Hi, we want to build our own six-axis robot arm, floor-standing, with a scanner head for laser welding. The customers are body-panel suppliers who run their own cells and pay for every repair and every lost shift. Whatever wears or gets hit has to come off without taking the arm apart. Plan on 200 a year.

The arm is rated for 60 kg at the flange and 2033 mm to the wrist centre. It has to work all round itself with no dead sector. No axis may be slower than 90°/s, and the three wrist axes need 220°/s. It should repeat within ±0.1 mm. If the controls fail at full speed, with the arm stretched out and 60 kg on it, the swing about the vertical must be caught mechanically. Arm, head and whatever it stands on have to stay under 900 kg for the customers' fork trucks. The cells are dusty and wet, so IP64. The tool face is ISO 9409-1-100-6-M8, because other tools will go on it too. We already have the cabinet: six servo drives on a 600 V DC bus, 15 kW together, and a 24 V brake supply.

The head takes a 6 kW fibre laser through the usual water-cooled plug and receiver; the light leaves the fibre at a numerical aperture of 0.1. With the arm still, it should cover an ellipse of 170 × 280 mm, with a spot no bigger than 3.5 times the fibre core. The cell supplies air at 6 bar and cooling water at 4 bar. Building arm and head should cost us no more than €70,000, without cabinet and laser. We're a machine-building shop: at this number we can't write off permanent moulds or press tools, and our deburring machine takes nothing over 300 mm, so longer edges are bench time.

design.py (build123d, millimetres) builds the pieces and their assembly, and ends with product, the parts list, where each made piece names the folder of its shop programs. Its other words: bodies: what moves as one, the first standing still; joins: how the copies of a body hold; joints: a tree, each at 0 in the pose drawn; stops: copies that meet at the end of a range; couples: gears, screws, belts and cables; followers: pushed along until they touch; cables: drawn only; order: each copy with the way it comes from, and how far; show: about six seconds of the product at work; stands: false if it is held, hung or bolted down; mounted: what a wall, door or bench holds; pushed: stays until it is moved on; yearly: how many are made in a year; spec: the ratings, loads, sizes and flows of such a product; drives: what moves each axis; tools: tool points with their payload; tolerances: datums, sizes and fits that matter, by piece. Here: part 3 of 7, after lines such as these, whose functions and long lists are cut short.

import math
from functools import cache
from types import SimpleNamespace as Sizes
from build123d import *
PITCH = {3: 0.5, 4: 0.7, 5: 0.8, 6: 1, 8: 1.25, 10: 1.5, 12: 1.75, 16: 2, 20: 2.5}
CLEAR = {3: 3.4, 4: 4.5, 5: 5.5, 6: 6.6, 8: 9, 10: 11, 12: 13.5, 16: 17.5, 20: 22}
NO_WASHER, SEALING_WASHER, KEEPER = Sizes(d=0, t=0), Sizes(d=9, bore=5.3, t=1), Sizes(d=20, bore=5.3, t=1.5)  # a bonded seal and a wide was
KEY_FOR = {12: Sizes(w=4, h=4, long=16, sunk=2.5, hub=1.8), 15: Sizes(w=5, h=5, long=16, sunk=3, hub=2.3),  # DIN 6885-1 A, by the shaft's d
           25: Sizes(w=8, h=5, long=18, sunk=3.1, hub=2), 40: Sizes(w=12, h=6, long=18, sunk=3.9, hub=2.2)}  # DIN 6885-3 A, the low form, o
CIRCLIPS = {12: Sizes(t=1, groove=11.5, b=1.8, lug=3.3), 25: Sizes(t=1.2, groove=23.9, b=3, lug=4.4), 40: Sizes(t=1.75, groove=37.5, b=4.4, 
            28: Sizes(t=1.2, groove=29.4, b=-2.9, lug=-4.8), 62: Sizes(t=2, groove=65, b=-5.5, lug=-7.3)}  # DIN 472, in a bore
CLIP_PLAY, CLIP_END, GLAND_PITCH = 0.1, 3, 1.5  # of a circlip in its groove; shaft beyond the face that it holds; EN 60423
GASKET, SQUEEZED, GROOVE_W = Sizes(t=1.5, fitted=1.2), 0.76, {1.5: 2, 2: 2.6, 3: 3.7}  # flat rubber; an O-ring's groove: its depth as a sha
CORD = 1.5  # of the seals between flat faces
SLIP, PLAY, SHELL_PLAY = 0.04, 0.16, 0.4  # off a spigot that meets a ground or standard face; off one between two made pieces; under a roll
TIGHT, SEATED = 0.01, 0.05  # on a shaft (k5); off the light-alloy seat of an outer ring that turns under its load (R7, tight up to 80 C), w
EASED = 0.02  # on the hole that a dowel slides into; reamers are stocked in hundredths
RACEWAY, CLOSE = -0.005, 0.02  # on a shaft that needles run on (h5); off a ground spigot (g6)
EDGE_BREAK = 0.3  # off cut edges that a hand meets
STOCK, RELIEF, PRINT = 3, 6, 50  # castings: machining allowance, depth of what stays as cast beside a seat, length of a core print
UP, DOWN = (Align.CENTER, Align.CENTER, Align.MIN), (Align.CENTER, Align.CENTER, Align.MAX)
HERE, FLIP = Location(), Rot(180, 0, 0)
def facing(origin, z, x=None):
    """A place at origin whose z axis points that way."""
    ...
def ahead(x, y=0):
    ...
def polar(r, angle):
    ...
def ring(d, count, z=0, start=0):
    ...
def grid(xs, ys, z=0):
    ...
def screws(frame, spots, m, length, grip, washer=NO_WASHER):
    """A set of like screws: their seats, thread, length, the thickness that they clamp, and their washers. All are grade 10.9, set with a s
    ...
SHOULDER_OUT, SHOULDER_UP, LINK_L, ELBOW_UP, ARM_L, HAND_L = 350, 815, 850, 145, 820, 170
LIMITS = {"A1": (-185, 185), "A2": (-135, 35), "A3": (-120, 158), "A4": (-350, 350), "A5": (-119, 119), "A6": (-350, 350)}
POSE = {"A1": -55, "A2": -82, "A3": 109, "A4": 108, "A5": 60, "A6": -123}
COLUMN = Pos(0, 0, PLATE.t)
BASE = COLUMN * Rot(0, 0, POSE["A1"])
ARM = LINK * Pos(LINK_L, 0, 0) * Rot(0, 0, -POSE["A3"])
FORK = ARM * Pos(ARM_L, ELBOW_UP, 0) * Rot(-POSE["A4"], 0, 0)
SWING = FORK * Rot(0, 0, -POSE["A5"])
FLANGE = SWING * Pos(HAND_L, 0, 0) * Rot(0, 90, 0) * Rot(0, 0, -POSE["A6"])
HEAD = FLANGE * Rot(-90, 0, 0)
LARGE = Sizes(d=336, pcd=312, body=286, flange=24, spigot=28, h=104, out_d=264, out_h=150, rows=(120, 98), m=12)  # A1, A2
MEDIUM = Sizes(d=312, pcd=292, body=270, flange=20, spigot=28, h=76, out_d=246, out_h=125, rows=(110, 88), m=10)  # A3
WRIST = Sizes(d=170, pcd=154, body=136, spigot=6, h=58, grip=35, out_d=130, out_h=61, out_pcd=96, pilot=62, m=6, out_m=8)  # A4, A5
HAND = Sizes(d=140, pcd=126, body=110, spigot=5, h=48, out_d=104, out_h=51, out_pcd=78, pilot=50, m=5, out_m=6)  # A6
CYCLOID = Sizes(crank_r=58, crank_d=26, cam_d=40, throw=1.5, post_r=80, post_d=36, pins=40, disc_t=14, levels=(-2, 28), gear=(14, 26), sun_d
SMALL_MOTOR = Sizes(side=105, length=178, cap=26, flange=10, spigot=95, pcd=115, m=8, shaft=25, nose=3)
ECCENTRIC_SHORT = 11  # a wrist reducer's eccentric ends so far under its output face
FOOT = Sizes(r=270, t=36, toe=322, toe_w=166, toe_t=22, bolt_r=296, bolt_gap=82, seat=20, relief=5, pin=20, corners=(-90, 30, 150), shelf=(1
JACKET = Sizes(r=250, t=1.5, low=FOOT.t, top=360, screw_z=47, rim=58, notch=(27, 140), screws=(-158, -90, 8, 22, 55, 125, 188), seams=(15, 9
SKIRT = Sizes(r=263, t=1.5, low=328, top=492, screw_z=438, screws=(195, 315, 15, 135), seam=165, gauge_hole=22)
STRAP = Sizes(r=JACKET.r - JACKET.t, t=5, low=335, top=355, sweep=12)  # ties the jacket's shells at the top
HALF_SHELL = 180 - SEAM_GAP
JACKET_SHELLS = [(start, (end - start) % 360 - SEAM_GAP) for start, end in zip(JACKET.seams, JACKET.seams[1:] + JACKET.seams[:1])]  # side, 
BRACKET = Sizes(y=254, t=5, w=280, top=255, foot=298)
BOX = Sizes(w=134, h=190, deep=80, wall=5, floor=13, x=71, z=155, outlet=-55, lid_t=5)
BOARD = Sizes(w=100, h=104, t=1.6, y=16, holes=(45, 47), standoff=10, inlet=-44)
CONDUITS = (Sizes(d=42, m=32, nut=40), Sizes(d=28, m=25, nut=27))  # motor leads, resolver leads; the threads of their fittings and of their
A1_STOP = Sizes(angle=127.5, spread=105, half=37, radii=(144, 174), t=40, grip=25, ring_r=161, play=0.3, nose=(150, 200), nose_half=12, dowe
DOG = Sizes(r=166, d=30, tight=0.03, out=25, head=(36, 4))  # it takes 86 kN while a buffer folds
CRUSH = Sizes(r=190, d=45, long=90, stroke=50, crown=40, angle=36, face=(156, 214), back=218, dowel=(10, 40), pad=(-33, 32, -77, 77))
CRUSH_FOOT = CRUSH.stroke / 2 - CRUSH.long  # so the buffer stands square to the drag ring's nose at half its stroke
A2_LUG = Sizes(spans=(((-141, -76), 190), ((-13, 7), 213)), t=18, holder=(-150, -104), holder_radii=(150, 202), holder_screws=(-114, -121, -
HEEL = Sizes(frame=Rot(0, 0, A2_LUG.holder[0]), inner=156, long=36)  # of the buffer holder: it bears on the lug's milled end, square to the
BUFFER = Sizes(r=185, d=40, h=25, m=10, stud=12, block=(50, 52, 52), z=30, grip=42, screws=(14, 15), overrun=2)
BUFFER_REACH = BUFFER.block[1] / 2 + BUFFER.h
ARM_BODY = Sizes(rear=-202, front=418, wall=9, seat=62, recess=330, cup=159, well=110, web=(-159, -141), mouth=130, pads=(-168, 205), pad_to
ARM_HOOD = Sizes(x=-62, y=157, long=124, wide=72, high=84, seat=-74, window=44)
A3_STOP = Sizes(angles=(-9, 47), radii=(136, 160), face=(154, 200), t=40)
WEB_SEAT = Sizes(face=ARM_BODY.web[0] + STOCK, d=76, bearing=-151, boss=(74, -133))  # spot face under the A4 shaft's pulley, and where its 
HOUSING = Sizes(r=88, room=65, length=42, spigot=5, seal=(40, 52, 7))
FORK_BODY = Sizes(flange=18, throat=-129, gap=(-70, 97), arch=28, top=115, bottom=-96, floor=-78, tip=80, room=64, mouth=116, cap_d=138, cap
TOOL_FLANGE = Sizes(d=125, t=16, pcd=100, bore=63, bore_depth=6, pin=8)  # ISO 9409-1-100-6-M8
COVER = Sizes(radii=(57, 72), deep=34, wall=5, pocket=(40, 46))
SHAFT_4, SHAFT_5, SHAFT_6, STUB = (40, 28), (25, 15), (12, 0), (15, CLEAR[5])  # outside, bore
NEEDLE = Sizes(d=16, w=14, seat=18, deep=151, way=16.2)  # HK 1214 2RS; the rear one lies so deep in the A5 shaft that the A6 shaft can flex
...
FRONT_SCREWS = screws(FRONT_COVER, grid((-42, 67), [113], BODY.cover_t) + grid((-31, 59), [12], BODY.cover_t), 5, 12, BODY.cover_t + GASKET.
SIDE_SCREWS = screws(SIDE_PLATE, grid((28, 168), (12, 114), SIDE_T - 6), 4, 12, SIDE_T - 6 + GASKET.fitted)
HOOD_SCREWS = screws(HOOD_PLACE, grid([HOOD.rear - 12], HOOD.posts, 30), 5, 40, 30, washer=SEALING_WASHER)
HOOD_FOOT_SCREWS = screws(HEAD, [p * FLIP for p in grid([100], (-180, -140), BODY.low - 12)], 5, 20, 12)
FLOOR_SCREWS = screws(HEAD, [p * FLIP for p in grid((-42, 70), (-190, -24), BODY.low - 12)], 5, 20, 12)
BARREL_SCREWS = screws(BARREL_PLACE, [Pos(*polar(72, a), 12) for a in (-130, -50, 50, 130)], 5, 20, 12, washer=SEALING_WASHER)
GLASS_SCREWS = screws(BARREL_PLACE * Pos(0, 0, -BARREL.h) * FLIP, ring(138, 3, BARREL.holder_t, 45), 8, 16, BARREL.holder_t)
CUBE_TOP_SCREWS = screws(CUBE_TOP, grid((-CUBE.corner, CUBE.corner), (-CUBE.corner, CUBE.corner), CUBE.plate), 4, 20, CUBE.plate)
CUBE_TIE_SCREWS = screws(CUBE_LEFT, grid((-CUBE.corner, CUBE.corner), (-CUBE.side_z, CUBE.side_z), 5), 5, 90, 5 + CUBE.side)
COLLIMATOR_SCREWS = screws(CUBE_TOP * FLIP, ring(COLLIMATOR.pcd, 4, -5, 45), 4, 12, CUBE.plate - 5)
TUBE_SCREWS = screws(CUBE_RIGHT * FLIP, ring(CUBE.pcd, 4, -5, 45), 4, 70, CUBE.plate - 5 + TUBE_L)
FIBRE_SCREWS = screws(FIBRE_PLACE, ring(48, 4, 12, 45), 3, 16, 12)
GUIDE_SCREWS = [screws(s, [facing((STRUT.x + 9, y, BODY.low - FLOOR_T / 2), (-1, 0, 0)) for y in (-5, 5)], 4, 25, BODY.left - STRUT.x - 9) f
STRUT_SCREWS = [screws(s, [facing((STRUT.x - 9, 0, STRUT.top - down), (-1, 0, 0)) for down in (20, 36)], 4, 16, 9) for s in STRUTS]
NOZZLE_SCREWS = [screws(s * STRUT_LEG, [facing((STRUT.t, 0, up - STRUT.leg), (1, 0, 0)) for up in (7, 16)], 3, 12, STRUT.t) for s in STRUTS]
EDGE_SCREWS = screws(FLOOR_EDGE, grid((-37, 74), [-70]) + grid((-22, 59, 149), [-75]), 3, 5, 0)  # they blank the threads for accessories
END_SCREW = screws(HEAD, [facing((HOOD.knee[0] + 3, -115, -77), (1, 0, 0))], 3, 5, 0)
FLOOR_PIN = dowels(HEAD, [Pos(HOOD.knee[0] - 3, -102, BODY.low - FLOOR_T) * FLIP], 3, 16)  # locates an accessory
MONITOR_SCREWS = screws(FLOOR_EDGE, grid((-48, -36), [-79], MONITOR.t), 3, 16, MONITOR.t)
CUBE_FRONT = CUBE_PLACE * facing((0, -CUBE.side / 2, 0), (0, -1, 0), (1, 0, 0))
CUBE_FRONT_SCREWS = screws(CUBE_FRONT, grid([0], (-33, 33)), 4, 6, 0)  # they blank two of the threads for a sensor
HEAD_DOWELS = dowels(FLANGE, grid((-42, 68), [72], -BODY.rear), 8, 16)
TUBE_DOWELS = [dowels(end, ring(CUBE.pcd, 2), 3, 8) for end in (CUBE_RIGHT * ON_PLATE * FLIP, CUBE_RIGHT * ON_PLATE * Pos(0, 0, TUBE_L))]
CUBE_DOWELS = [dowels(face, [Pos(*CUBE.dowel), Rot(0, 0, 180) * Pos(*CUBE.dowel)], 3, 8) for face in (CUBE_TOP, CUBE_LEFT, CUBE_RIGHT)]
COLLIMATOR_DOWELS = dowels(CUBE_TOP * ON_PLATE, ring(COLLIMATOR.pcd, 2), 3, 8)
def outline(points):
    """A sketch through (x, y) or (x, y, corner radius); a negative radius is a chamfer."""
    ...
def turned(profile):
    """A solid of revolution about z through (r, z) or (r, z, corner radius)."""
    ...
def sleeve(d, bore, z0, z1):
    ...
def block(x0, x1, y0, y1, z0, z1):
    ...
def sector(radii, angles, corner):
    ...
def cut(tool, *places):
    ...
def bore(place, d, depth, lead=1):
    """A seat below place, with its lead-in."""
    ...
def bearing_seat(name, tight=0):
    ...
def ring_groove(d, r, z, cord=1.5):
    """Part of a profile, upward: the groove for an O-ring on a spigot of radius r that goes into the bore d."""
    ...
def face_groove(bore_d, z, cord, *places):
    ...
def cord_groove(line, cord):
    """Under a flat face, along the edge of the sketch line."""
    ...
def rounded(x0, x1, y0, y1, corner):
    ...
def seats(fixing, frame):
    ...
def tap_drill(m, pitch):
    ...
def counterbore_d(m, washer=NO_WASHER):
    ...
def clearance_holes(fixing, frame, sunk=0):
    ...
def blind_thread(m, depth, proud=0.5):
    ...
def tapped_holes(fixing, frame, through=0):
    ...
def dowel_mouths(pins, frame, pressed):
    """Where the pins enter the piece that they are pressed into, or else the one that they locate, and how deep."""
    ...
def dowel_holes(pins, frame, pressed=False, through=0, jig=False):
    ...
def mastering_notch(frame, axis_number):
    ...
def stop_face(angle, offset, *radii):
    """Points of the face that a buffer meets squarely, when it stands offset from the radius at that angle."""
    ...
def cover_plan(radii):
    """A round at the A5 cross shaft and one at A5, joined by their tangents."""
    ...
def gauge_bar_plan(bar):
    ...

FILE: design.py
def gauge_bar(bar, n):
    """Dowelled to one link of the wrist, it holds a gauge cartridge over the next."""
    g, top = GAUGE_BAR, bar.top - bar.seat
    with BuildPart() as part:
        extrude(gauge_bar_plan(bar), amount=top)
        cut(block(g.foot / 2, 200, -g.w, g.w, -1, top - g.t))
        cut(sleeve(GAUGES.m, 0, 0, top), Pos(bar.reach, 0))
        clearance_holes(BAR_SCREWS[n], GAUGE_BARS[n], sunk=top)
        dowel_holes(BAR_DOWELS[n], GAUGE_BARS[n], pressed=True)
    return part.part


def make_fork_gauge_bar():
    return gauge_bar(BAR_4, 0)


def make_swing_gauge_bar():
    with BuildPart() as bar:
        add(gauge_bar(BAR_6, 1))
        mastering_notch(GAUGE_BARS[1], 5)
    return bar.part


CARTRIDGE_FOOT = Pos(0, 0, -CARTRIDGE.flange_t) * FLIP


@cache
def make_bearing_cartridge():
    """Carries one cross shaft."""
    top, (seat, width), r = -MITRE.back - FORK_BODY.floor, bearing_seat("6805"), (CARTRIDGE.d - CLOSE) / 2
    with BuildPart() as cartridge:
        with BuildSketch():
            RectangleRounded(CARTRIDGE.w, 2 * CARTRIDGE.ears + 14, 28)
        extrude(amount=-CARTRIDGE.flange_t)
        add(turned([(0, 0), (r, 0), *ring_groove(CARTRIDGE.d, r, RING_AT.cartridge), (r, top - 1), (r - 1, top), (0, top)]))
        cut(sleeve(seat - 4, 0, -10, top))
        bore(Pos(0, 0, top), seat, width, 0.5)
        cut(sleeve(SEALS.cross[1], 0, CARTRIDGE.seal_z, top))
        bore(CARTRIDGE_FOOT, *bearing_seat("6005"), 0.5)
        cut(sleeve(CARTRIDGE.relief[0], 0, -BEARINGS["6005"][2] - CARTRIDGE.relief[1], 0), CARTRIDGE_FOOT)
        clearance_holes(CARTRIDGE_SCREWS[0], CARTRIDGES[0])
    return cartridge.part


def belt_cover_skin():
    with BuildPart() as skin:
        loft([Pos(0, 0, z) * cover_plan([r - inset for r in COVER.radii]).face() for z, inset in ((-STOCK, -1), (COVER.deep, 11))])
        fillet(skin.faces().sort_by(Axis.Z)[-1].edges(), 9)
    return skin.part


def belt_cover_room():
    with BuildPart() as room:
        loft([Pos(0, 0, z) * cover_plan([r - inset for r in COVER.pocket]).face() for z, inset in ((-STOCK, -2), (COVER.deep - COVER.wall, 2))])
        fillet(room.faces().sort_by(Axis.Z)[-1].edges(), 4)
    return room.part


COVER_NOTCHES = [p * Pos(0, math.copysign(15, p.position.Y)) * SlotCenterToCenter(30, 10, rotation=90) for p in seats(COVER_SCREWS, BELT_COVER)]


def make_belt_cover():
    with BuildPart() as cover:
        add(belt_cover_skin())
        cut(belt_cover_room())
        split(bisect_by=Plane.XY)
        for notch in COVER_NOTCHES:
            extrude(notch, amount=COVER.deep, mode=Mode.SUBTRACT)
        clearance_holes(COVER_SCREWS, BELT_COVER)
    return cover.part


# ---- Wrist transmission. Each shaft's keys lie on its frame's +x
LINE_4 = ARM * ahead(0, ELBOW_UP)
LINE_56 = FORK * ahead(-ARM_L)
STUB_4, STUB_5 = (ARM * ahead(0, y) for y in MOTOR_HEIGHTS[:2])
UPRIGHT_5, UPRIGHT_6 = FORK * Pos(CROSS_5, 0, 0), FORK * Pos(CROSS_6, 0, 0)
PINION_6 = SWING * ahead(0) * Rot(0, 0, POSE["A5"])
REAR_5, REAR_4 = ARM_BODY.rear, ARM_BODY.rear + BELT.pulley + 2  # where the rear pulleys begin
PULLEY_4_FACE = REAR_4 + BELT.pulley + 1
INNER_BELT = FORK_BODY.floor - CARTRIDGE.flange_t
OUTER_BELT = INNER_BELT - BELT_STEP
SOCKET_END = MOTOR_FACE + SMALL_MOTOR.nose - SOCKET_DEPTH
APEX_5, APEX_6 = ARM_L + CROSS_5, ARM_L + CROSS_6
MITRE_KEY, MITRE_END, PULLEY_KEY = (MITRE.front + MITRE.back) / 2, CLIP_END - MITRE.front, BELT.pulley / 2
WRIST_HUB, HAND_HUB = (g.out_h - ECCENTRIC_SHORT for g in (WRIST, HAND))
HUB_SCREW = (5, 6)  # ISO 4026, square to the key


def shaft(size, start, end, keys, behind=(), beyond=(), seats=(None, None), fit=TIGHT, slides=0):
    """Circlips are its shoulders: they stand behind and beyond these faces. `seats`: diameter and depth of a bore in each end. `slides`: the length of a free fit at the start."""
    slot = CIRCLIPS[size[0]].t + CLIP_PLAY if beyond else 0
    return Sizes(d=size[0], bore=size[1], start=start, end=end, keys=keys, grooves=sorted([*[z - slot for z in behind], *beyond]), slot=slot, seats=seats, fit=fit, slides=slides)


HUB_4_FACE, HUB_5_FACE, HUB_6_FACE, CAP_FACE = WRIST_SEAT + WRIST_HUB, SWING_TOP + WRIST_HUB, SWING_NOSE + HAND_HUB, ARM_L + FORK_BODY.throat + BEARINGS["6001"][2]
NEEDLE_SEAT, CROSS_CLIPS = (NEEDLE.d, NEEDLE.seat), ([-MITRE.back - BEARINGS["6805"][2]], [-MITRE.front])
PLUG_IN = {n: ARM_BODY.front - HOUSING.spigot - sum(MUFF_GAP + m.free for k, m in MUFFS.items() if k <= n) for n in MUFFS}  # where the wrist's shafts begin
LONG_END = {n: PLUG_IN[6] - END_FLOAT - MUFF_GAP - sum(MUFF_GAP + m.fast for k, m in MUFFS.items() if k > n) for n in MUFFS}  # and where the forearm's end
FAST_KEY, FREE_KEY = {n: LONG_END[n] - m.fast / 2 for n, m in MUFFS.items()}, {n: PLUG_IN[n] + m.key for n, m in MUFFS.items()}
SHAFTS = {
    "A4 shaft": shaft(SHAFT_4, REAR_4 + 0.5, LONG_END[4], (REAR_4 + PULLEY_KEY + 1, FAST_KEY[4]), beyond=[WEB_SEAT.bearing + BEARINGS["6908"][2]]),
    "A5 shaft": shaft(SHAFT_5, REAR_5 - BEARINGS["6005"][2], LONG_END[5], (REAR_5 + PULLEY_KEY, FAST_KEY[5]), beyond=[REAR_5 + BELT.pulley], seats=((NEEDLE.d, NEEDLE.deep), None)),
    "A6 shaft": shaft(SHAFT_6, SOCKET_END + 1, LONG_END[6], (SOCKET_END + 15, FAST_KEY[6]), fit=RACEWAY, slides=SOCKET_DEPTH + 2),
    "A4 wrist shaft": shaft(SHAFT_4, PLUG_IN[4], HUB_4_FACE + 6, (FREE_KEY[4], WRIST_SEAT + 30), [WRIST_SEAT - WRIST.spigot - 0.4], [HUB_4_FACE + 0.4],
                            seats=((TUBE_NEEDLE.d, TUBE_NEEDLE.seat), SEALS.tube[1:]), slides=MUFFS[4].free + 2),
    "A5 wrist shaft": shaft(SHAFT_5, PLUG_IN[5], APEX_5 + MITRE_END, (FREE_KEY[5], APEX_5 - MITRE_KEY), [APEX_5 - MITRE.back - BEARINGS["6005"][2]], [APEX_5 - MITRE.front],
                            seats=(NEEDLE_SEAT, NEEDLE_SEAT), slides=MUFFS[5].free + 2),
    "A6 wrist shaft": shaft(SHAFT_6, PLUG_IN[6], CAP_FACE + CLIP_END, (FREE_KEY[6], APEX_6 - MITRE_KEY), [APEX_6 - MITRE.back, CAP_FACE - BEARINGS["6001"][2]], [APEX_6 - MITRE.front, CAP_FACE],
                            fit=RACEWAY, slides=MUFFS[6].free + 2),
    "Motor stub": shaft(STUB, SOCKET_END, PULLEY_4_FACE, (SOCKET_END + 15, REAR_4 + PULLEY_KEY)),
    "Short motor stub": shaft(STUB, SOCKET_END, REAR_5 + BELT.pulley, (SOCKET_END + 15, REAR_5 + PULLEY_KEY)),
    "Long cross shaft": shaft((SHAFT_5[0], 0), OUTER_BELT - BELT.pulley - 0.5, MITRE_END, (OUTER_BELT - PULLEY_KEY, -MITRE_KEY), *CROSS_CLIPS),
    "Cross shaft": shaft(SHAFT_5, INNER_BELT - BELT.pulley - 0.5, MITRE_END, (INNER_BELT - PULLEY_KEY, -MITRE_KEY), *CROSS_CLIPS, seats=(NEEDLE_SEAT, None)),
    "A5 input shaft": shaft(SHAFT_6, OUTER_BELT - BELT.pulley - 0.5, PLUG_BEARING + CLIP_END, (OUTER_BELT - PULLEY_KEY, SWING_TOP + 30), [PLUG_FOOT], [HUB_5_FACE, PLUG_BEARING], fit=RACEWAY),
    "A6 input shaft": shaft(SHAFT_6, MITRE.front, HUB_6_FACE + CLIP_END, (MITRE_KEY, SWING_NOSE + 24), [SWING_NOSE - HAND.spigot], [MITRE.back + BEARINGS["6001"][2], HUB_6_FACE]),
}
TRAIN = [("A4 shaft-1", LINE_4, "A4 shaft"), ("A5 shaft-1", LINE_56, "A5 shaft"), ("A6 shaft-1", LINE_56, "A6 rotor"), ("Motor stub-1", STUB_4, "A4 rotor"), ("Short motor stub-1", STUB_5, "A5 rotor"),
         ("Long cross shaft-1", UPRIGHT_5, "A5 cross shaft"), ("Cross shaft-1", UPRIGHT_6, "A6 cross shaft"), ("Cross shaft-2", FORK, "A6 idler"), ("A5 input shaft-1", FORK, "A5 input"),
         ("A6 input shaft-1", PINION_6, "A6 input"), ("A4 wrist shaft-1", LINE_4, "A4 shaft"), ("A5 wrist shaft-1", LINE_56, "A5 shaft"), ("A6 wrist shaft-1", LINE_56, "A6 rotor")]  # copy, frame, body
STUB_SCREWS = [screws(frame, [Pos(0, 0, s.end)], 5, length, s.end - s.start, KEEPER)  # through the stub into the rotor's centre thread; the washer holds the pulley too
               for frame, s, length in ((STUB_4, SHAFTS["Motor stub"], 100), (STUB_5, SHAFTS["Short motor stub"], 80))]
ROTOR_5 = STUB_5 * Pos(0, 0, MOTOR_FACE)
KEYS = {d: [(copy, frame * Pos(d / 2 - key.sunk, 0, z)) for copy, frame, _ in TRAIN for s in [SHAFTS[copy[:-2]]] if s.d == d for z in s.keys] for d, key in KEY_FOR.items()}
CLIPS = {d: [(copy, frame * Pos(0, 0, z + CLIP_PLAY / 2)) for copy, frame, _ in TRAIN for s in [SHAFTS[copy[:-2]]] if s.d == d for z in s.grooves] for d, _ in (SHAFT_4, SHAFT_5, SHAFT_6)}


@cache
def make_key(d):
    with BuildPart() as key:
        with BuildSketch(Plane.YZ):
            SlotOverall(KEY_FOR[d].long, KEY_FOR[d].w, rotation=90)
        extrude(amount=KEY_FOR[d].h)
    return key.part


def shaft_end(s, z, inward, seat, stock):
    """Part of a profile, from the outside to the bore; a deep seat has a wider way up to it."""
    r, (d, depth) = (s.d + s.fit) / 2, seat or (s.bore, 0)
    mouth = [(NEEDLE.way / 2, 0), (NEEDLE.way / 2, depth - NEEDLE.seat), (d / 2, depth - NEEDLE.seat)] if depth > NEEDLE.seat else [(d / 2 + 0.3, 0), (d / 2 - stock, 0.3 + stock)]
    return [(x, z + inward * down) for x, down in ((r, 0.5), (r - 0.5, 0), *[*mouth, (d / 2 - stock, depth)] * bool(seat), (s.bore / 2, depth))]


def shaft_profile(s, stock=0):
    r = (s.d + s.fit) / 2
    grooves = [p for z in s.grooves for root in [CIRCLIPS[s.d].groove / 2] for p in ((r, z), (root, z), (root, z + s.slot), (r, z + s.slot))]
    return shaft_end(s, s.start, 1, s.seats[0], stock)[::-1] + grooves + shaft_end(s, s.end, -1, s.seats[1], stock)


@cache
def make_shaft(name):
    s = SHAFTS[name]
    with BuildPart() as part:
        add(turned(shaft_profile(s)))
        if s.slides:
            cut(sleeve(s.d + 1, s.d - SLIP, s.start, s.start + s.slides))
        cut(make_key(s.d), *[Pos(s.d / 2 - KEY_FOR[s.d].sunk, 0, z) for z in s.keys])
    return part.part


SPACERS = {"Pulley spacer": (SHAFT_5[0], 28.8, BELT_STEP), "A4 pulley spacer": (SHAFT_4[0], 45, WEB_SEAT.bearing - PULLEY_4_FACE)}  # shaft, outside, length


def spacer_profile(name):
    bore_d, d, length = SPACERS[name]
    return [((bore_d + 0.1) / 2, 0), (d / 2, 0), (d / 2, length), ((bore_d + 0.1) / 2, length)]


def make_pulley_spacer(name):
    with BuildPart() as spacer:
        add(turned(spacer_profile(name)))
    return spacer.part

def coupling_seats(n):
    """Diameter, mouth and floor of the seat for the forearm's shaft, and of the one for the wrist's."""
    m, s = MUFFS[n], SHAFTS[f"A{n} shaft"]
    return (s.d + s.fit - MUFF_TIGHT, s.end - m.fast, s.end), (s.d, PLUG_IN[n] + m.free, PLUG_IN[n] - END_FLOAT)


def coupling_profile(n, stock=0):
    m = MUFFS[n]
    rear, front = ([(m.d / 2, mouth + inward / 2), (m.d / 2 - 0.5, mouth), (d / 2 + 1, mouth), (d / 2 - stock, mouth + inward * (1 + stock)), (d / 2 - stock, floor), (m.bore / 2, floor)]
                   for (d, mouth, floor), inward in zip(coupling_seats(n), (1, -1)))
    return rear[::-1] + front


def balance_place(n):
    """On a coupling's outside, midway between its seats and opposite its keyway; x runs along it."""
    return facing((-MUFFS[n].d / 2, 0, sum(floor for _, _, floor in coupling_seats(n)) / 2), (-1, 0, 0), (0, 0, 1))


def make_coupling(n):
    d, (rear, front) = SHAFTS[f"A{n} shaft"].d, coupling_seats(n)
    with BuildPart() as coupling:
        add(turned(coupling_profile(n)))
        cut(block(0, d / 2 + KEY_FOR[d].hub, -KEY_FOR[d].w / 2, KEY_FOR[d].w / 2, rear[1], front[1]))
        if n in BALANCE_FLATS:
            with Locations(balance_place(n)):
                Box(BALANCE_FLATS[n].long, MUFFS[n].d, BALANCE_FLATS[n].deep, align=DOWN, mode=Mode.SUBTRACT)
    return coupling.part


def eccentric_profile(rise, stock=0):
    t, r = TENSIONER, (BEARINGS["63004"][0] + TIGHT) / 2 + stock
    collar, top = t.collar + rise, t.h + rise
    return [(0, 0), (t.d / 2, 0), (t.d / 2, collar), (r, collar), (r, top - 0.3 - stock), (r - 0.3 - stock, top), (0, top)]


def spanner_holes(rise):
    return grid([TENSIONER.pins[0]], (-TENSIONER.pins[1], TENSIONER.pins[1]), TENSIONER.h + rise)


def make_belt_eccentric(rise):
    """Turned from above by a pin spanner and clamped by its own screw, it presses a ball bearing onto the back of a wrist belt. The tall one's foot clears the other belt."""
    t, m, top = TENSIONER, TENSIONER_SCREWS[0].m, TENSIONER.h + rise
    with BuildPart() as eccentric:
        add(turned(eccentric_profile(rise)))
        if rise:
            cut(sleeve(2 * t.d, t.foot, 0, t.collar + rise - t.rim), Pos(-t.throw, 0))
        cut(sleeve(CLEAR[m], 0, 0, top), Pos(-t.throw, 0))
        cut(sleeve(counterbore_d(m), 0, top - t.sunk, top), Pos(-t.throw, 0))
        cut(sleeve(t.pin_hole[0], 0, -t.pin_hole[1], 0), *spanner_holes(rise))
    return eccentric.part


# ---- Jacket, boxes, hood and stops
def rolled(shell, start, sweep):
    with BuildPart() as part:
        with BuildSketch(Plane.XZ.rotated((0, 0, start))):
            with Locations((shell.r, shell.top)):
                Rectangle(shell.t, shell.top - shell.low, align=Align.MAX)
        revolve(axis=Axis.Z, revolution_arc=sweep)
    return part.part


def break_rim(shell):
    """The cut edges all round a shell, inside and out."""
    chamfer([edge for face in shell.faces().sort_by(SortBy.AREA)[-2:] for edge in face.edges()], EDGE_BREAK)


def make_jacket(n):
    with BuildPart() as jacket:
        add(rolled(JACKET, *JACKET_SHELLS[n]))
        with BuildSketch():  # way for the harness
            Polygon((0, 0), polar(400, 90 - JACKET.notch[0]), polar(400, 90 + JACKET.notch[0]), align=None)
        extrude(amount=JACKET.notch[1], mode=Mode.SUBTRACT)
        break_rim(jacket)
        clearance_holes(JACKET_SCREWS, BASE)
        clearance_holes(STRAP_SCREWS[n], BASE)
    return jacket.part


@cache
def make_jacket_strap():
    with BuildPart() as strap:
        add(rolled(STRAP, -STRAP.sweep / 2, STRAP.sweep))
        for fixing in STRAP_SCREWS:
            tapped_holes(fixing, STRAPS[0], through=STRAP.t + 1)
    return strap.part


@cache
def make_skirt():
    with BuildPart() as half:
        add(rolled(SKIRT, SKIRT.seam, HALF_SHELL))
        break_rim(half)
        clearance_holes(SKIRT_SCREWS, COLUMN)
        cut(sleeve(SKIRT.gauge_hole, 0, -1, 10), seats(GAUGES, COLUMN)[0])
    return half.part


def bracket_notches():
    """The conduit elbows slide into them from the sides."""
    with BuildSketch() as notches:
        with Locations(*grid((-BRACKET.w / 2, BRACKET.w / 2), [BOX.z + BOX.outlet])):
            SlotCenterToCenter(BRACKET.w - 2 * BOX.x, CONDUITS[0].d + 12)
    return notches.sketch


def make_box_bracket():
    y, z, t = BRACKET.y, FOOT.shelf_z, BRACKET.t
    with BuildPart() as bracket:
        with BuildSketch(Plane.YZ.offset(-BRACKET.w / 2)):
            add(outline([(y, z, 2 * t), (BRACKET.foot, z), (BRACKET.foot, z + t), (y + t, z + t, t), (y + t, BRACKET.top), (y, BRACKET.top)]))
        extrude(amount=BRACKET.w)
        clearance_holes(BRACKET_SCREWS, BASE)
        extrude(Plane.XZ.offset(-y) * bracket_notches(), amount=-t, mode=Mode.SUBTRACT)
        for fixing in BOX_SCREWS:
            tapped_holes(fixing, BASE, through=t)
    return bracket.part


def connector_box_skin():
    with BuildPart() as skin:
        with BuildSketch(Plane.XY.offset(BOX.deep + STOCK)):
            RectangleRounded(BOX.w, BOX.h, 10)
        extrude(amount=BOX.deep + 2 * STOCK, dir=(0, 0, -1), taper=1.5)
    return skin.part


def box_mouth(inset):
    x, y = BOX.w / 2 - inset, BOX.h / 2 - inset
    return outline([(x, y - 17, 8), (x - 17, y, 8), (17 - x, y, 8), (-x, y - 17, 8), (-x, 17 - y, 8), (17 - x, -y, 8), (x - 17, -y, 8), (x, 17 - y, 8)])


def connector_box_room():
    with BuildPart() as room:
        for z, inset in ((BOX.deep + STOCK, BOX.wall), (BOX.floor, BOX.wall + 2)):
            with BuildSketch(Plane.XY.offset(z)):
                add(box_mouth(inset))
        loft()
        fillet(room.faces().sort_by(Axis.Z)[0].edges(), 3)
    return room.part


@cache
def make_connector_box():
    with BuildPart() as box:
        add(connector_box_skin())
        cut(connector_box_room())
        add(block(-100, 100, -100, 100, 0, BOX.deep), mode=Mode.INTERSECT)
        cut(sleeve(CONDUITS[0].m, 0, 0, BOX.floor + 1), Pos(0, BOX.outlet))
        clearance_holes(BOX_SCREWS[0], BOXES[0], sunk=2)
        for fixing in (LID_SCREWS[0], EARTH_SCREWS[0]):
            tapped_holes(fixing, BOXES[0])
        tapped_holes(BOARD_POSTS, BOXES[1])
    return box.part


def gasket(plan, window, fixing, place):
    """Drawn at its free thickness, under the cover that stands at place.."""
    with BuildPart() as part:
        with BuildSketch():
            add(plan)
            add(window, mode=Mode.SUBTRACT)
            with Locations(*[(p.position.X, p.position.Y) for p in seats(fixing, place)]):
                Circle(CLEAR[fixing.m] / 2, mode=Mode.SUBTRACT)
        extrude(amount=GASKET.t)
    return part.part


UNDER_COVER = Pos(0, 0, -(GASKET.t + GASKET.fitted) / 2)


@cache
def make_box_gasket():
    return gasket(RectangleRounded(BOX.w, BOX.h, 10), box_mouth(BOX.wall), LID_SCREWS[0], LIDS[0])


def make_belt_cover_gasket():
    return gasket(cover_plan(COVER.radii), cover_plan((COVER.pocket[1], COVER.pocket[1] + 2)), COVER_SCREWS, BELT_COVER)


def box_lid(window, fixing, place):
    with BuildPart() as lid:
        with BuildSketch():
            RectangleRounded(BOX.w, BOX.h, 10)
            add(window, mode=Mode.SUBTRACT)
        extrude(amount=BOX.lid_t)
        clearance_holes(LID_SCREWS[0], LIDS[0])
        tapped_holes(fixing, place, through=BOX.lid_t)
    return lid.part


def make_motor_box_lid():
    return box_lid(RectangleRounded(36, 112, 3), INLET_SCREWS, LIDS[0])


def make_data_box_lid():
    return box_lid(Circle(10), DATA_SCREWS, LIDS[1])


def make_resolver_board():
    with BuildPart() as board:
        Box(BOARD.w, BOARD.h, BOARD.t, align=UP)
        cut(sleeve(3.2, 0, 0, BOARD.t), *BOARD_SPOTS)
    return board.part


def junction_hood_skin():
    with BuildPart() as skin:
        with BuildSketch(Plane.XY.offset(-STOCK)):
            RectangleRounded(ARM_HOOD.long, ARM_HOOD.wide, 15)
        extrude(amount=ARM_HOOD.high + STOCK, taper=1.5)
        fillet(skin.faces().sort_by(Axis.Z)[-1].edges(), 8)
    return skin.part


def junction_hood_room():
    """For the lead splitter, open to the rear."""
    with BuildPart() as room:
        with BuildSketch(Plane.XY.offset(-STOCK)):
            add(outline([(38, 30, 8), (-38, 30, 8), (-38, 15, 4), (-80, 15), (-80, -15), (-38, -15, 4), (-38, -30, 8), (38, -30, 8)]))
        extrude(amount=ARM_HOOD.high + STOCK - 6, taper=1.5)
    return room.part


def make_junction_hood():
    with BuildPart() as hood:
        add(junction_hood_skin())
        cut(junction_hood_room())
        split(bisect_by=Plane.XY)
        clearance_holes(JUNCTION_HOOD_SCREWS, JUNCTION_HOOD, sunk=45)
    return hood.part


def holder_plan():
    (inner, outer), (start, end) = A2_LUG.holder_radii, A2_LUG.holder
    with BuildSketch() as plan:
        add(outline([(0, 0), polar(outer, start), (*polar(outer + 2, start + 5), 6), (*polar(outer - 18, start + 11), 12), (*polar(outer - 4, start + 20), 14), (*polar(outer - 20, start + 29), 12),
                     (*polar(outer - 16, end), 5)]))
        Circle(inner, mode=Mode.SUBTRACT)
    return plan.sketch


def make_buffer_holder():
    """Its heel leads the buffer's force into the link arm's lug; the dowels only keep it from turning."""
    with BuildPart() as holder:
        extrude(holder_plan(), amount=A2_LUG.t)
        add(HEEL.frame * block(HEEL.inner, 250, -10, HEEL.long, 0, A2_LUG.t), mode=Mode.INTERSECT)
        extrude(holder_plan(), amount=-BUFFER.block[2])
        clearance_holes(HOLDER_SCREWS, BUFFER_HOLDER, sunk=15)
        dowel_holes(HOLDER_DOWELS, BUFFER_HOLDER, pressed=True)
        cut(blind_thread(BUFFER.m, BUFFER.stud + 3), HOLDER_END)
    return holder.part


@cache
def make_buffer_block():
    with BuildPart() as part:
        Box(*BUFFER.block, align=UP)
        fillet(part.edges().filter_by(Axis.Z), 3)
        clearance_holes(BLOCK_SCREWS[0], BUFFER_BLOCKS[0], sunk=15)
        dowel_holes(BLOCK_DOWELS[0], BUFFER_BLOCKS[0], pressed=True)
        cut(sleeve(BUFFER.m, 0, -BUFFER.block[1], 0), BLOCK_SIDES[0])
    return part.part


def make_stop_segment():
    s, frame = A3_STOP, GEAR_3 * Pos(0, 0, MEDIUM.flange)
    (root, tip), (far_root, far_tip) = (stop_face(180 + limit + side * BUFFER.overrun, side * BUFFER_REACH, *s.face) for limit, side in zip(LIMITS["A3"][::-1], (1, -1)))
    with BuildPart() as stop:
        with BuildSketch():
            add(outline([(0, 0), (*polar(s.radii[1], s.angles[0]), 3), (*root, 11), (*tip, 3), (*far_tip, 3), (*far_root, 11), (*polar(s.radii[1], s.angles[1]), 3)]))
            Circle(s.radii[0], mode=Mode.SUBTRACT)
        extrude(amount=s.t)
        clearance_holes(STOP_SCREWS, frame)
        dowel_holes(STOP_DOWELS, frame, pressed=True)
        mastering_notch(frame, 3)
    return stop.part


@cache
def make_a1_segment():
    """Three carry the drag ring, and its dog swings in the gap between two of them."""
    with BuildPart() as segment:
        extrude(sector(A1_STOP.radii, (-A1_STOP.half, A1_STOP.half), 1), amount=A1_STOP.t)
        clearance_holes(SEGMENT_SCREWS, A1_SEGMENTS[1], sunk=A1_STOP.t)
        dowel_holes(SEGMENT_DOWELS[0], A1_SEGMENTS[0], pressed=True)
        mastering_notch(A1_SEGMENTS[1], 1)
    return segment.part


def drag_ring_plan(bore_d):
    s = A1_STOP
    with BuildSketch() as plan:
        Circle(s.ring_r)
        add(sector(s.nose, (-s.nose_half, s.nose_half), 2))
        fillet([plan.vertices().sort_by_distance((*polar(s.ring_r, side * s.nose_half), 0))[0] for side in (-1, 1)], 5)
        Circle(bore_d / 2, mode=Mode.SUBTRACT)
    return plan.sketch


def make_drag_ring():
    """The column's buffers push it round by its nose until its dog meets a segment, so A1 can turn through more than a full circle."""
    with BuildPart() as drag:
        extrude(drag_ring_plan(LARGE.body + A1_STOP.play), amount=A1_STOP.t)
        cut(sleeve(DOG.d, 0, 0, A1_STOP.t), Pos(DOG.r, 0))
    return drag.part


def drag_dog_profile(stock=0):
    r, (head, high) = (DOG.d + DOG.tight) / 2 + stock, DOG.head
    top = A1_STOP.t + high
    return [(0, -DOG.out), (r - 1 - stock, -DOG.out), (r, 1 + stock - DOG.out), (r, A1_STOP.t), (head / 2, A1_STOP.t), (head / 2, top - 1), (head / 2 - 1, top), (0, top)]


def make_drag_dog():
    with BuildPart() as dog:
        add(turned(drag_dog_profile()))
    return dog.part


def make_a1_buffer_block():
    (near_x, near_y), (far_x, far_y) = stop_face(CRUSH.angle, CRUSH_FOOT, *CRUSH.face)
    half = [(near_x, near_y), (far_x, far_y), (CRUSH.back, far_y + far_x - CRUSH.back)]
    with BuildPart() as part:
        with BuildSketch():
            add(outline([(x - CRUSH.r, side * y, 1) for side in (-1, 1) for x, y in half[::-side]]))
        extrude(amount=BUFFER.block[2])
        clearance_holes(BLOCK_SCREWS[2], BUFFER_BLOCKS[2], sunk=15)
        dowel_holes(BLOCK_DOWELS[2], BUFFER_BLOCKS[2], pressed=True)
        cut(blind_thread(BUFFER.m, BUFFER.stud + 3), *CRUSH_SEATS)
    return part.part


# ---- Scanner head
def make_tool_adapter():
    pilot = (TOOL_FLANGE.bore - SLIP) / 2
    with BuildPart() as adapter:
        with BuildSketch():
            add(outline([(-64, BODY.low, 20), (BODY.right, BODY.low, 20), (BODY.right, 56, 12), (154, 56, 3), (154, 101, 3), (-64, 101, 8)]))
        extrude(amount=-BODY.rear)
        add(turned([(0, 0), (pilot, 0), (pilot, -4.5), (pilot - 0.5, -5), (0, -5)]))
        Hole(ADAPTER_BORE / 2)
        clearance_holes(ADAPTER_SCREWS, FLANGE, sunk=10)
        tapped_holes(BODY_SCREWS, FLANGE, through=-BODY.rear)
        dowel_holes(HEAD_DOWELS, FLANGE, through=-BODY.rear, pressed=True)
        cut(sleeve(TOOL_FLANGE.pin + EASED, 0, 0, -BODY.rear), Pos(TOOL_FLANGE.pcd / 2, 0))
    return adapter.part


BAY = HEAD.inverse() * BAY_BACK * RectangleRounded(BODY.bay[1] - BODY.bay[0], BODY.bay[3] - BODY.bay[2], 14)  # for the electronics
CHAMBER = Pos(sum(BODY.chamber[:2]) / 2, sum(BODY.chamber[2:]) / 2, BODY.low) * RectangleRounded(BODY.chamber[1] - BODY.chamber[0], BODY.chamber[3] - BODY.chamber[2], 14)  # for the mirrors
BACK_POCKET = facing((0, BODY.rear, 0), (0, -1, 0), (1, 0, 0)) * outline([(-36, 0, 14), (60, 0, 14), (60, 34, 14), (43, 46, 6), (43, 96, 14), (-16, 96, 14), (-16, 46, 6), (-36, 34, 14)])  # saves weight
LOW_POCKET = facing((0, BODY.rear, 0), (0, -1, 0), (1, 0, 0)) * rounded(-36, 62, -57, -22, 13)  # under the water gallery, saves weight
FLOOR_POCKET = Pos(0, 0, BODY.low) * rounded(109, 154, -186, -60, 13)  # under the hood, saves weight
ADAPTER_BORE = 52
MIRROR_WAY = HEAD.inverse() * GALVOS[1] * Pos(0, -MIRROR_T / 2, BODY.right - BEAM.x) * SlotOverall(MIRRORS[1].w + 3, 12)  # the large mirror goes in through it
FLOOR_CORD, HOOD_CORD = Pos(0, 0, BODY.low) * rounded(-39, 76, -188, -38, 20), ahead(BODY.right) * rounded(-191.5, -53.5, -62, 120.5, 6)


def water_gallery(gallery, m, frame):
    core = tap_drill(m, PITCH[m]) / 2
    for mouths, depth in gallery:
        cut(turned([(0, 0), (m / 2, 0), (m / 2, -m - 1), (core, -m - 1), (core, -depth), (0, -depth - 0.6 * core)]), *[frame.inverse() * p for p in mouths])


def make_scanner_body():
    with BuildPart() as body:
        add(block(BODY.left, BODY.right, BODY.front, BODY.rear, BODY.low, BODY.top))
        cut(block(-100, 100, BODY.front, BODY.front + FRONT_SCREWS.grip, BODY.sill, 200))
        extrude(BAY, amount=BODY.bay_deep, mode=Mode.SUBTRACT)
        extrude(CHAMBER, amount=BODY.ceiling - BODY.low, mode=Mode.SUBTRACT)
        extrude(BACK_POCKET, amount=BODY.pocket, mode=Mode.SUBTRACT)
        extrude(LOW_POCKET, amount=BODY.low_pocket, mode=Mode.SUBTRACT)
        cut(sleeve(GALVO_D, 0, 30, 70), *[HEAD.inverse() * g for g in GALVOS])
        extrude(MIRROR_WAY, amount=BODY.chamber[1] - BODY.right, mode=Mode.SUBTRACT)
        cut(sleeve(BEAM.d, 0, -25, 0), BEAM_INLET)
        face_groove(HEAD_RINGS.tube, 0, CORD, BEAM_INLET)
        cord_groove(HOOD_CORD, CORD)
        water_gallery(BODY_GALLERY, WATER.m, HEAD)
        dowel_holes(HEAD_DOWELS, HEAD)
        dowel_holes(TUBE_DOWELS[1], HEAD)
        cut(sleeve(18, 0, -SIDE_T - 25, 0), *[HEAD.inverse() * p for p in HEAD_PLUGS])
        cut(sleeve(BODY.lead_way, 0, -20, 0), LEAD_WAY)
        cut(sleeve(6, 0, -2, 10), *[HEAD.inverse() * p for p in GALVO_GRUBS])
        cut(sleeve(7, 0, 10, 40), HEAD.inverse() * GALVO_GRUBS[0])
        clearance_holes(BODY_SCREWS, HEAD)
        for fixing in (CARD_SCREWS, FRONT_SCREWS, SIDE_SCREWS, HOOD_SCREWS, FLOOR_SCREWS, TUBE_SCREWS):
            tapped_holes(fixing, HEAD)
    return body.part


AIRWAY = Pos(BEAM.x, BEAM.y_out - BARREL.airway[0] + 1.5, BODY.low)  # from the mirror chamber to the vent


def make_scanner_floor():
    with BuildPart() as floor:
        with BuildSketch(Plane.XY.offset(BODY.low)):
            add(outline([(BODY.left, BODY.front, 2), (HOOD.knee[0] + 3, BODY.front, 3), (HOOD.knee[0] + 3, HOOD.rear, 3), (BODY.right + 20, BODY.rear, 3), (BODY.left, BODY.rear, 2)]))
            with Locations((BEAM.x, BEAM.y_out)):
                Circle(BEAM.outlet / 2, mode=Mode.SUBTRACT)
        extrude(amount=-FLOOR_T)
        extrude(FLOOR_POCKET, amount=-BODY.floor_pocket, mode=Mode.SUBTRACT)
        cut(sleeve(4, 0, -FLOOR_T, 0), AIRWAY)
        cord_groove(FLOOR_CORD, CORD)
        face_groove(HEAD_RINGS.barrel, 0, CORD, HEAD.inverse() * BARREL_PLACE * FLIP)
        for fixing in (FLOOR_SCREWS, HOOD_FOOT_SCREWS, BARREL_SCREWS):
            clearance_holes(fixing, HEAD, sunk=8)
        for fixing in (*GUIDE_SCREWS, EDGE_SCREWS, END_SCREW, MONITOR_SCREWS):
            tapped_holes(fixing, HEAD)
        dowel_holes(FLOOR_PIN, HEAD, pressed=True, jig=True)
    return floor.part


def make_front_cover():
    with BuildPart() as cover:
        extrude(outline([(BODY.left, BODY.sill + 0.3, 2), (BODY.right, BODY.sill + 0.3, 2), (BODY.right, BODY.top, 2), (BODY.left, BODY.top, 2)]), amount=BODY.cover_t)
        clearance_holes(FRONT_SCREWS, FRONT_COVER)
    return cover.part


def make_front_cover_gasket():
    plan = outline([(BODY.left, BODY.sill + 0.5, 2), (BODY.right, BODY.sill + 0.5, 2), (BODY.right, BODY.top, 2), (BODY.left, BODY.top, 2)])
    window = outline([(x, z, 14) for x, zs in ((BODY.bay[0], BODY.bay[:1:-1]), (BODY.bay[1], BODY.bay[2:])) for z in zs])
    return gasket(plan, window, FRONT_SCREWS, FRONT_COVER)


def make_socket_plate_gasket():
    front, middle = -BODY.front - FRONT_SCREWS.grip, -HEAD_SOCKETS.y
    plan = outline([(-BODY.rear, BODY.sill, 4), (front, BODY.sill, 4), (front, BODY.top, 4), (-BODY.rear, BODY.top, 4)])
    return gasket(plan, outline([(middle - 56, 16, 6), (middle + 56, 16, 6), (middle + 56, 110, 6), (middle - 56, 110, 6)]), SIDE_SCREWS, SIDE_PLATE)


def make_socket_plate():
    with BuildPart() as plate:
        extrude(outline([(-BODY.rear, BODY.sill, 4), (-BODY.front, BODY.sill, 4), (-BODY.front, BODY.top, 4), (-BODY.rear, BODY.top, 4)]), amount=SIDE_T)
        cut(sleeve(HEAD_SOCKETS.m, 0, 0, SIDE_T), *grid([-HEAD_SOCKETS.y], HEAD_SOCKETS.z))
        clearance_holes(SIDE_SCREWS, SIDE_PLATE, sunk=7)
    return plate.part


def hood_wedge(inset=0, front=0, low=-STOCK):
    """The hood's form, in its own frame: x along the head's y, y up, z away from the body."""
    high = HOOD.knee[0] - BODY.right - inset
    with BuildPart() as wedge:
        with BuildSketch(Plane.XY.offset(-STOCK)):
            with Locations((BODY.front + front, BODY.low + low)):
                Rectangle(HOOD.rear - BODY.front - front - inset, BODY.top - BODY.low - low - inset, align=Align.MIN)
        extrude(amount=high + STOCK, taper=1.5)
        with BuildSketch(Plane.YZ):
            Polygon((HOOD.knee[1] - inset / 2, high), (BODY.top - inset, HOOD.ridge - BODY.right - inset / 2), (200, 0), (200, 200), align=None)
        extrude(amount=BODY.front - 10, mode=Mode.SUBTRACT)
        fillet(wedge.edges().filter_by(lambda e: e.center().Z > 0), 3)
    return wedge.part


def scanner_hood_room():
    with BuildPart() as room:
        add(hood_wedge(HOOD.wall, HOOD.front_wall, HOOD.floor))
        with BuildSketch(Plane.XY.offset(-STOCK)):  # posts for the screws
            with Locations(*grid([HOOD.rear - 8], HOOD.posts)):
                Rectangle(23, 16)
        extrude(amount=90, taper=-1, mode=Mode.SUBTRACT)
    return room.part


def make_scanner_hood():
    with BuildPart() as hood:
        add(hood_wedge())
        cut(scanner_hood_room())
        split(bisect_by=Plane.XY)
        split(bisect_by=Plane.ZX.offset(BODY.low))
        clearance_holes(HOOD_SCREWS, HOOD_PLACE, sunk=60)
        tapped_holes(HOOD_FOOT_SCREWS, HOOD_PLACE, through=HOOD.floor + 2)
        cut(turned([(0, -HOOD.front_wall - 2), (8, -HOOD.front_wall - 2), (8, 0), (11, 0), (11, 3), (0, 3)]), *[HOOD_PLACE.inverse() * p for p in LAMPS])
    return hood.part


LENS_CORD = 2  # an O-ring presses each lens onto its plate
LENS_GAP = LENS_CORD * SQUEEZED


def lens_barrel_profile():
    b, lens, glass = BARREL, (BARREL.lens[0] + 0.1) / 2, (BARREL.glass[0] + 0.2) / 2
    seat = b.glass[1] + b.gasket[1] - b.h
    return [(b.clear / 2, seat), (glass, seat), (glass, -b.h), (b.lower_r - 1, -b.h), (b.lower_r, 1 - b.h), (b.lower_r, -b.step), (b.r - 1, -b.step), (b.r, 1 - b.step), (b.r, -1),
            (b.r - 1, 0), (b.airway[0], 0), (b.airway[0], -b.airway[1]), (lens, -b.airway[1] - 2), (lens, -b.lens[1] - LENS_GAP), (b.clear / 2, -b.lens[1] - LENS_GAP)]


def make_lens_barrel():
    with BuildPart() as barrel:
        add(turned(lens_barrel_profile()))
        tapped_holes(BARREL_SCREWS, BARREL_PLACE)
        tapped_holes(GLASS_SCREWS, BARREL_PLACE)
        cut(sleeve(10, 0, -30, 1), BARREL_PLACE.inverse() * VENT)
        for tool in (blind_thread(PROBE.m, PROBE.tapped), sleeve(PROBE.way, 0, -PROBE.reach - 1, 0)):
            cut(tool, BARREL_PLACE.inverse() * GLASS_PROBE)
    return barrel.part


def make_glass_holder():
    with BuildPart() as holder:
        add(sleeve(2 * BARREL.lower_r + 6, BARREL.clear, -BARREL.holder_t, 0))
        clearance_holes(GLASS_SCREWS, BARREL_PLACE * Pos(0, 0, -BARREL.h))
    return holder.part


SENSOR_HOLES = [CUBE_PLACE.inverse() * CUBE_FRONT * p for p in grid((-28, 28), [0])]  # M4


def make_mirror_cube():
    with BuildPart() as cube:
        Box(CUBE.side, CUBE.side, CUBE.high)
        cut(sleeve(CUBE.bore, 0, -50, 50), ahead(0))
        cut(sleeve(BEAM.d, 0, 0, 50))
        cut(blind_thread(4, 6), *SENSOR_HOLES, CUBE_PLACE.inverse() * THERMAL_SWITCH)
        clearance_holes(CUBE_TIE_SCREWS, CUBE_PLACE)
        tapped_holes(CUBE_TOP_SCREWS, CUBE_PLACE)
        tapped_holes(CUBE_FRONT_SCREWS, CUBE_PLACE)
        water_gallery(CUBE_GALLERY, WATER.cube_m, CUBE_PLACE)
        face_groove(HEAD_RINGS.cube, 0, CORD, *[CUBE_PLACE.inverse() * face for face in (CUBE_TOP, CUBE_LEFT, CUBE_RIGHT)])
        for pins in CUBE_DOWELS:
            dowel_holes(pins, CUBE_PLACE, pressed=True)
    return cube.part


def cube_plate(way=BEAM.d):
    with BuildPart() as plate:
        Box(CUBE.side, CUBE.side, CUBE.plate, align=UP)
        fillet(plate.edges().filter_by(Axis.Z), 2)
        bore(ON_PLATE, way, CUBE.plate, 0.5)
    return plate.part


def make_cube_top_plate():
    with BuildPart() as plate:
        add(cube_plate())
        clearance_holes(CUBE_TOP_SCREWS, CUBE_TOP)
        clearance_holes(COLLIMATOR_SCREWS, CUBE_TOP, sunk=6)
        face_groove(HEAD_RINGS.collimator, CUBE.plate, CORD)
        dowel_holes(CUBE_DOWELS[0], CUBE_TOP, through=CUBE.plate)
        dowel_holes(COLLIMATOR_DOWELS, CUBE_TOP, pressed=True)
    return plate.part


MIRROR_PLACE = CUBE_PLACE * Rot(0, 45, 0) * Pos(0, 0, -CUBE.mirror)  # the bending mirror's back


def make_cube_port_plate():
    """Its spigot, milled off at 45 degrees, carries the bending mirror; the two are changed as one."""
    with BuildPart() as plate:
        add(sleeve(CUBE.seat, PORT.seat, -CUBE.side, 0))
        split(bisect_by=Plane(CUBE_LEFT.inverse() * MIRROR_PLACE), keep=Keep.BOTTOM)
        add(cube_plate(PORT.seat))
        clearance_holes(CUBE_TIE_SCREWS, CUBE_LEFT, sunk=7)
        dowel_holes(CUBE_DOWELS[1], CUBE_LEFT, through=CUBE.plate)
    return plate.part


PLATE_EDGE, EDGE_THREAD = facing((-CUBE.side / 2, 0, CUBE.plate / 2), (-1, 0, 0)), (3, 4)

def make_cube_flange_plate():
    with BuildPart() as plate:
        add(cube_plate())
        clearance_holes(TUBE_SCREWS, CUBE_RIGHT, sunk=6)
        tapped_holes(CUBE_TIE_SCREWS, CUBE_RIGHT, through=CUBE.plate)
        face_groove(HEAD_RINGS.tube, CUBE.plate, CORD)
        dowel_holes(CUBE_DOWELS[2], CUBE_RIGHT, through=CUBE.plate)
        dowel_holes(TUBE_DOWELS[0], CUBE_RIGHT)
        cut(blind_thread(*EDGE_THREAD), PLATE_EDGE)
    return plate.part


def beam_tube_profile():
    return [(BEAM.d / 2, 0), (CUBE.tube / 2 - 1, 0), (CUBE.tube / 2, 1), (CUBE.tube / 2, TUBE_L - 1), (CUBE.tube / 2 - 1, TUBE_L), (BEAM.d / 2, TUBE_L)]


def make_beam_tube():
    with BuildPart() as tube:
        add(turned(beam_tube_profile()))
        clearance_holes(TUBE_SCREWS, CUBE_RIGHT * ON_PLATE)
        for pins in TUBE_DOWELS:
            dowel_holes(pins, CUBE_RIGHT * ON_PLATE, pressed=True, jig=True)
    return tube.part


def camera_port_profile():
    p, spigot, (low, high), seat = PORT, (PORT.seat - PLAY / 2) / 2, PORT.neck_span, (PORT.window[0] + 0.2) / 2
    return [(p.bore / 2, p.window[1] - p.spigot), (seat, p.window[1] - p.spigot), (seat, -p.spigot),
            (spigot - 1, -p.spigot), (spigot, 1 - p.spigot), (spigot, 0), (p.d / 2, 0), (p.d / 2, low), (p.neck / 2, low), (p.neck / 2, high), (p.head / 2, high),
            (p.head / 2, p.h - 2), (p.head / 2 - 2, p.h), (p.bore / 2, p.h)]


def make_camera_port():
    with BuildPart() as port:
        add(turned(camera_port_profile()))
    return port.part


def collimator_profile():
    c, lens = COLLIMATOR, (COLLIMATOR.lens[0] + 0.1) / 2
    pilot, floor = c.pilot[0] / 2, c.h - c.pilot[1] - 1  # H7, centres the fibre receiver
    grooves = [p for low, high in c.grooves for p in ((c.r, low), (c.waist, low), (c.waist, high), (c.r, high))][1:]
    return [(BEAM.d / 2, c.lens[1] + LENS_GAP), (lens, c.lens[1] + LENS_GAP), (lens, 0), *grooves, (c.r, c.flat_span[1]), (c.r - 7, c.h),
            (pilot + 0.5, c.h), (pilot, c.h - 0.5), (pilot, floor), (c.mouth / 2, floor), (c.mouth / 2, c.cone), (BEAM.d / 2, c.cone)]


def make_collimator():
    c = COLLIMATOR
    with BuildPart() as collimator:
        add(turned(collimator_profile()))
        cut(block(-30, 30, c.flats / 2, 50, c.flat_span[0] - 1, c.h), *[Rot(0, 0, a) for a in (0, 90, 180, 270)])
        tapped_holes(COLLIMATOR_SCREWS, CUBE_TOP * ON_PLATE)
        tapped_holes(FIBRE_SCREWS, CUBE_TOP * ON_PLATE)
        face_groove(HEAD_RINGS.receiver, c.h, CORD)
        dowel_holes(COLLIMATOR_DOWELS, CUBE_TOP * ON_PLATE, jig=True)
    return collimator.part


@cache
def make_strut_guide():
    x, top = STRUT.x, BODY.low - 1
    with BuildPart() as guide:
        with BuildSketch(Plane.XZ.offset(-STRUT.guide / 2)):
            add(outline([(BODY.left, top), (x + 4, top), (x + 4, top - 26, 6), (x - 9, top - 26), (x - 9, STRUT.top - 46), (x, STRUT.top - 46), (x, STRUT.top + 6, 6), (BODY.left, STRUT.top + 6)]))
        extrude(amount=STRUT.guide)
        clearance_holes(GUIDE_SCREWS[0], STRUTS[0], sunk=6)
        clearance_holes(STRUT_SCREWS[0], STRUTS[0])
    return guide.part


STRUT_HOLES = [facing((STRUT.x, 0, STRUT.top - 20 - 16 * k), (-1, 0, 0)) for k in range(5)]  # M4, to set the nozzle's height


@cache
def make_strut():
    s, knee = STRUT, STRUT.knee + STRUT.t * math.tan(math.radians(STRUT.angle / 2))
    foot = [(STRUT_LEG * Pos(x, 0, -s.leg)).position for x in (0, s.t)]
    with BuildPart() as strut:
        with BuildSketch(Plane.XZ.offset(-s.w / 2)):
            add(outline([(s.x, s.top), (s.x, s.knee, 3 * s.t), *[(p.X, p.Z) for p in foot], (s.x + s.t, knee, 2 * s.t), (s.x + s.t, s.top)]))
        extrude(amount=s.w)
        cut(sleeve(4, 0, -s.t, 0), *STRUT_HOLES)
        clearance_holes(NOZZLE_SCREWS[0], STRUTS[0])
    return strut.part


NOZZLE_SECTION = [(0, NOZZLE.top), (-NOZZLE.w, NOZZLE.top), (-NOZZLE.w - 8, 2), (4 - NOZZLE.w, NOZZLE.low), (0, NOZZLE.low)]
JETS = [facing((0, 14 * (k - NOZZLE.jets // 2), NOZZLE.gallery[1]), (1, 0, 0)) for k in range(NOZZLE.jets)]  # blow the spatter aside


def make_air_nozzle():
    n, half = NOZZLE, STRUT.spread + 10
    with BuildPart() as nozzle:
        with BuildSketch(Plane.XZ.offset(-half)):
            Polygon(*NOZZLE_SECTION, align=None)
        extrude(amount=2 * half)
        plug = NOZZLE_PLACE.inverse() * GALLERY_PLUG
        cut(sleeve(8.5, 0, -2 * half, 0), plug)
        cut(sleeve(10, 0, -10, 0), plug, plug * Pos(0, 0, -2 * half) * FLIP)
        cut(turned([(0, 0), (5, 0), (5, -11), (4.25, -11), (4.25, n.gallery[1] - n.top + 1), (0, n.gallery[1] - n.top - 0.5)]), *[NOZZLE_PLACE.inverse() * p for p in AIR_INLETS])
        cut(sleeve(n.jet_d, 0, n.gallery[0], 0), *JETS)
        for fixing in NOZZLE_SCREWS:
            tapped_holes(fixing, NOZZLE_PLACE)
    return nozzle.part


# ---- Bought: cycloidal reducers of the main axes
def carrier_r(g):
    return g.body / 2 - 30


def gear_plane(g):
    """The case's holes and the output's screws of a main reducer, the latter with their frame."""
    return (ring(g.pcd, 24, 0, 7.5), OUTER_ROWS[0], INNER_ROWS[0], OUT_1) if g is LARGE else (ring(g.pcd, 24, 0, -3.5), OUTER_ROWS[2], INNER_ROWS[2], OUT_3)


def make_reducer_case(g):
    seat, (low, high), w = g.body / 2 - 14, CYCLOID.bearings, CYCLOID.bearing_w
    spigot = (g.body - SLIP) / 2
    with BuildPart() as case:
        add(turned([(seat, -g.spigot), (spigot - 1, -g.spigot), (spigot, 1 - g.spigot), *ring_groove(g.body, spigot, RING_AT.main, 2), (spigot, 0), (g.d / 2, 0), (g.d / 2, g.flange, 2),
                    (g.body / 2, g.flange), (g.body / 2, g.h, 2), (seat, g.h), (seat, high), (seat - 7, high), (seat - 7, low + w), (seat, low + w)]))
        with Locations(*ring(2 * seat - 14, CYCLOID.pins, low + w + 1)):  # ring pins
            Cylinder(5, high - low - w - 2, align=UP)
        cut(sleeve(CLEAR[g.m], 0, 0, g.flange), *gear_plane(g)[0])
        for pins in (*SEGMENT_DOWELS, DATUM_DOWELS) if g is LARGE else [STOP_DOWELS]:  # pin holes
            cut(sleeve(pins.d + PIN_ROOM, 0, -g.flange, 0), *dowel_mouths(pins, GEAR_1 if g is LARGE else GEAR_3, pressed=False)[0])
    return case.part


def make_reducer_carrier(g):
    r, (low, high), w, c = carrier_r(g) - 0.03, CYCLOID.bearings, CYCLOID.bearing_w, CYCLOID
    out = (g.out_d - SLIP) / 2
    _, outer, inner, frame = gear_plane(g)
    with BuildPart() as carrier:
        add(turned([(c.sleeve / 2 + 0.03, -g.spigot), (r + 6, -g.spigot), (r + 6, low - 0.05), (r, low - 0.05), (r, low + w), (c.sleeve / 2 + 0.03, low + w)]))
        add(turned([(c.sun_d / 2 + 0.03, high), (r, high), (r, high + w + 0.05), (r + 6, high + w + 0.05), (r + 6, g.h + 1), (out, g.h + 1), (out, g.out_h - 1), (out - 1, g.out_h), (72, g.out_h),
                    (72, high + 30), (c.sun_d / 2 + 0.03, high + 30)]))
        with Locations(*ring(2 * c.post_r, 3, low + w, 60)):
            Cylinder(c.post_d / 2, high - low - w, align=UP)
        cut(sleeve(c.crank_d + 0.06, 0, low, high + w), *ring(2 * c.crank_r, 3))
        face_groove(RING_AT.hub, g.out_h, 3)
        tapped_holes(outer, frame)
        tapped_holes(inner, frame)
    return carrier.part


def make_main_bearing(g):
    return sleeve(g.body - 28, 2 * carrier_r(g), 0, CYCLOID.bearing_w)
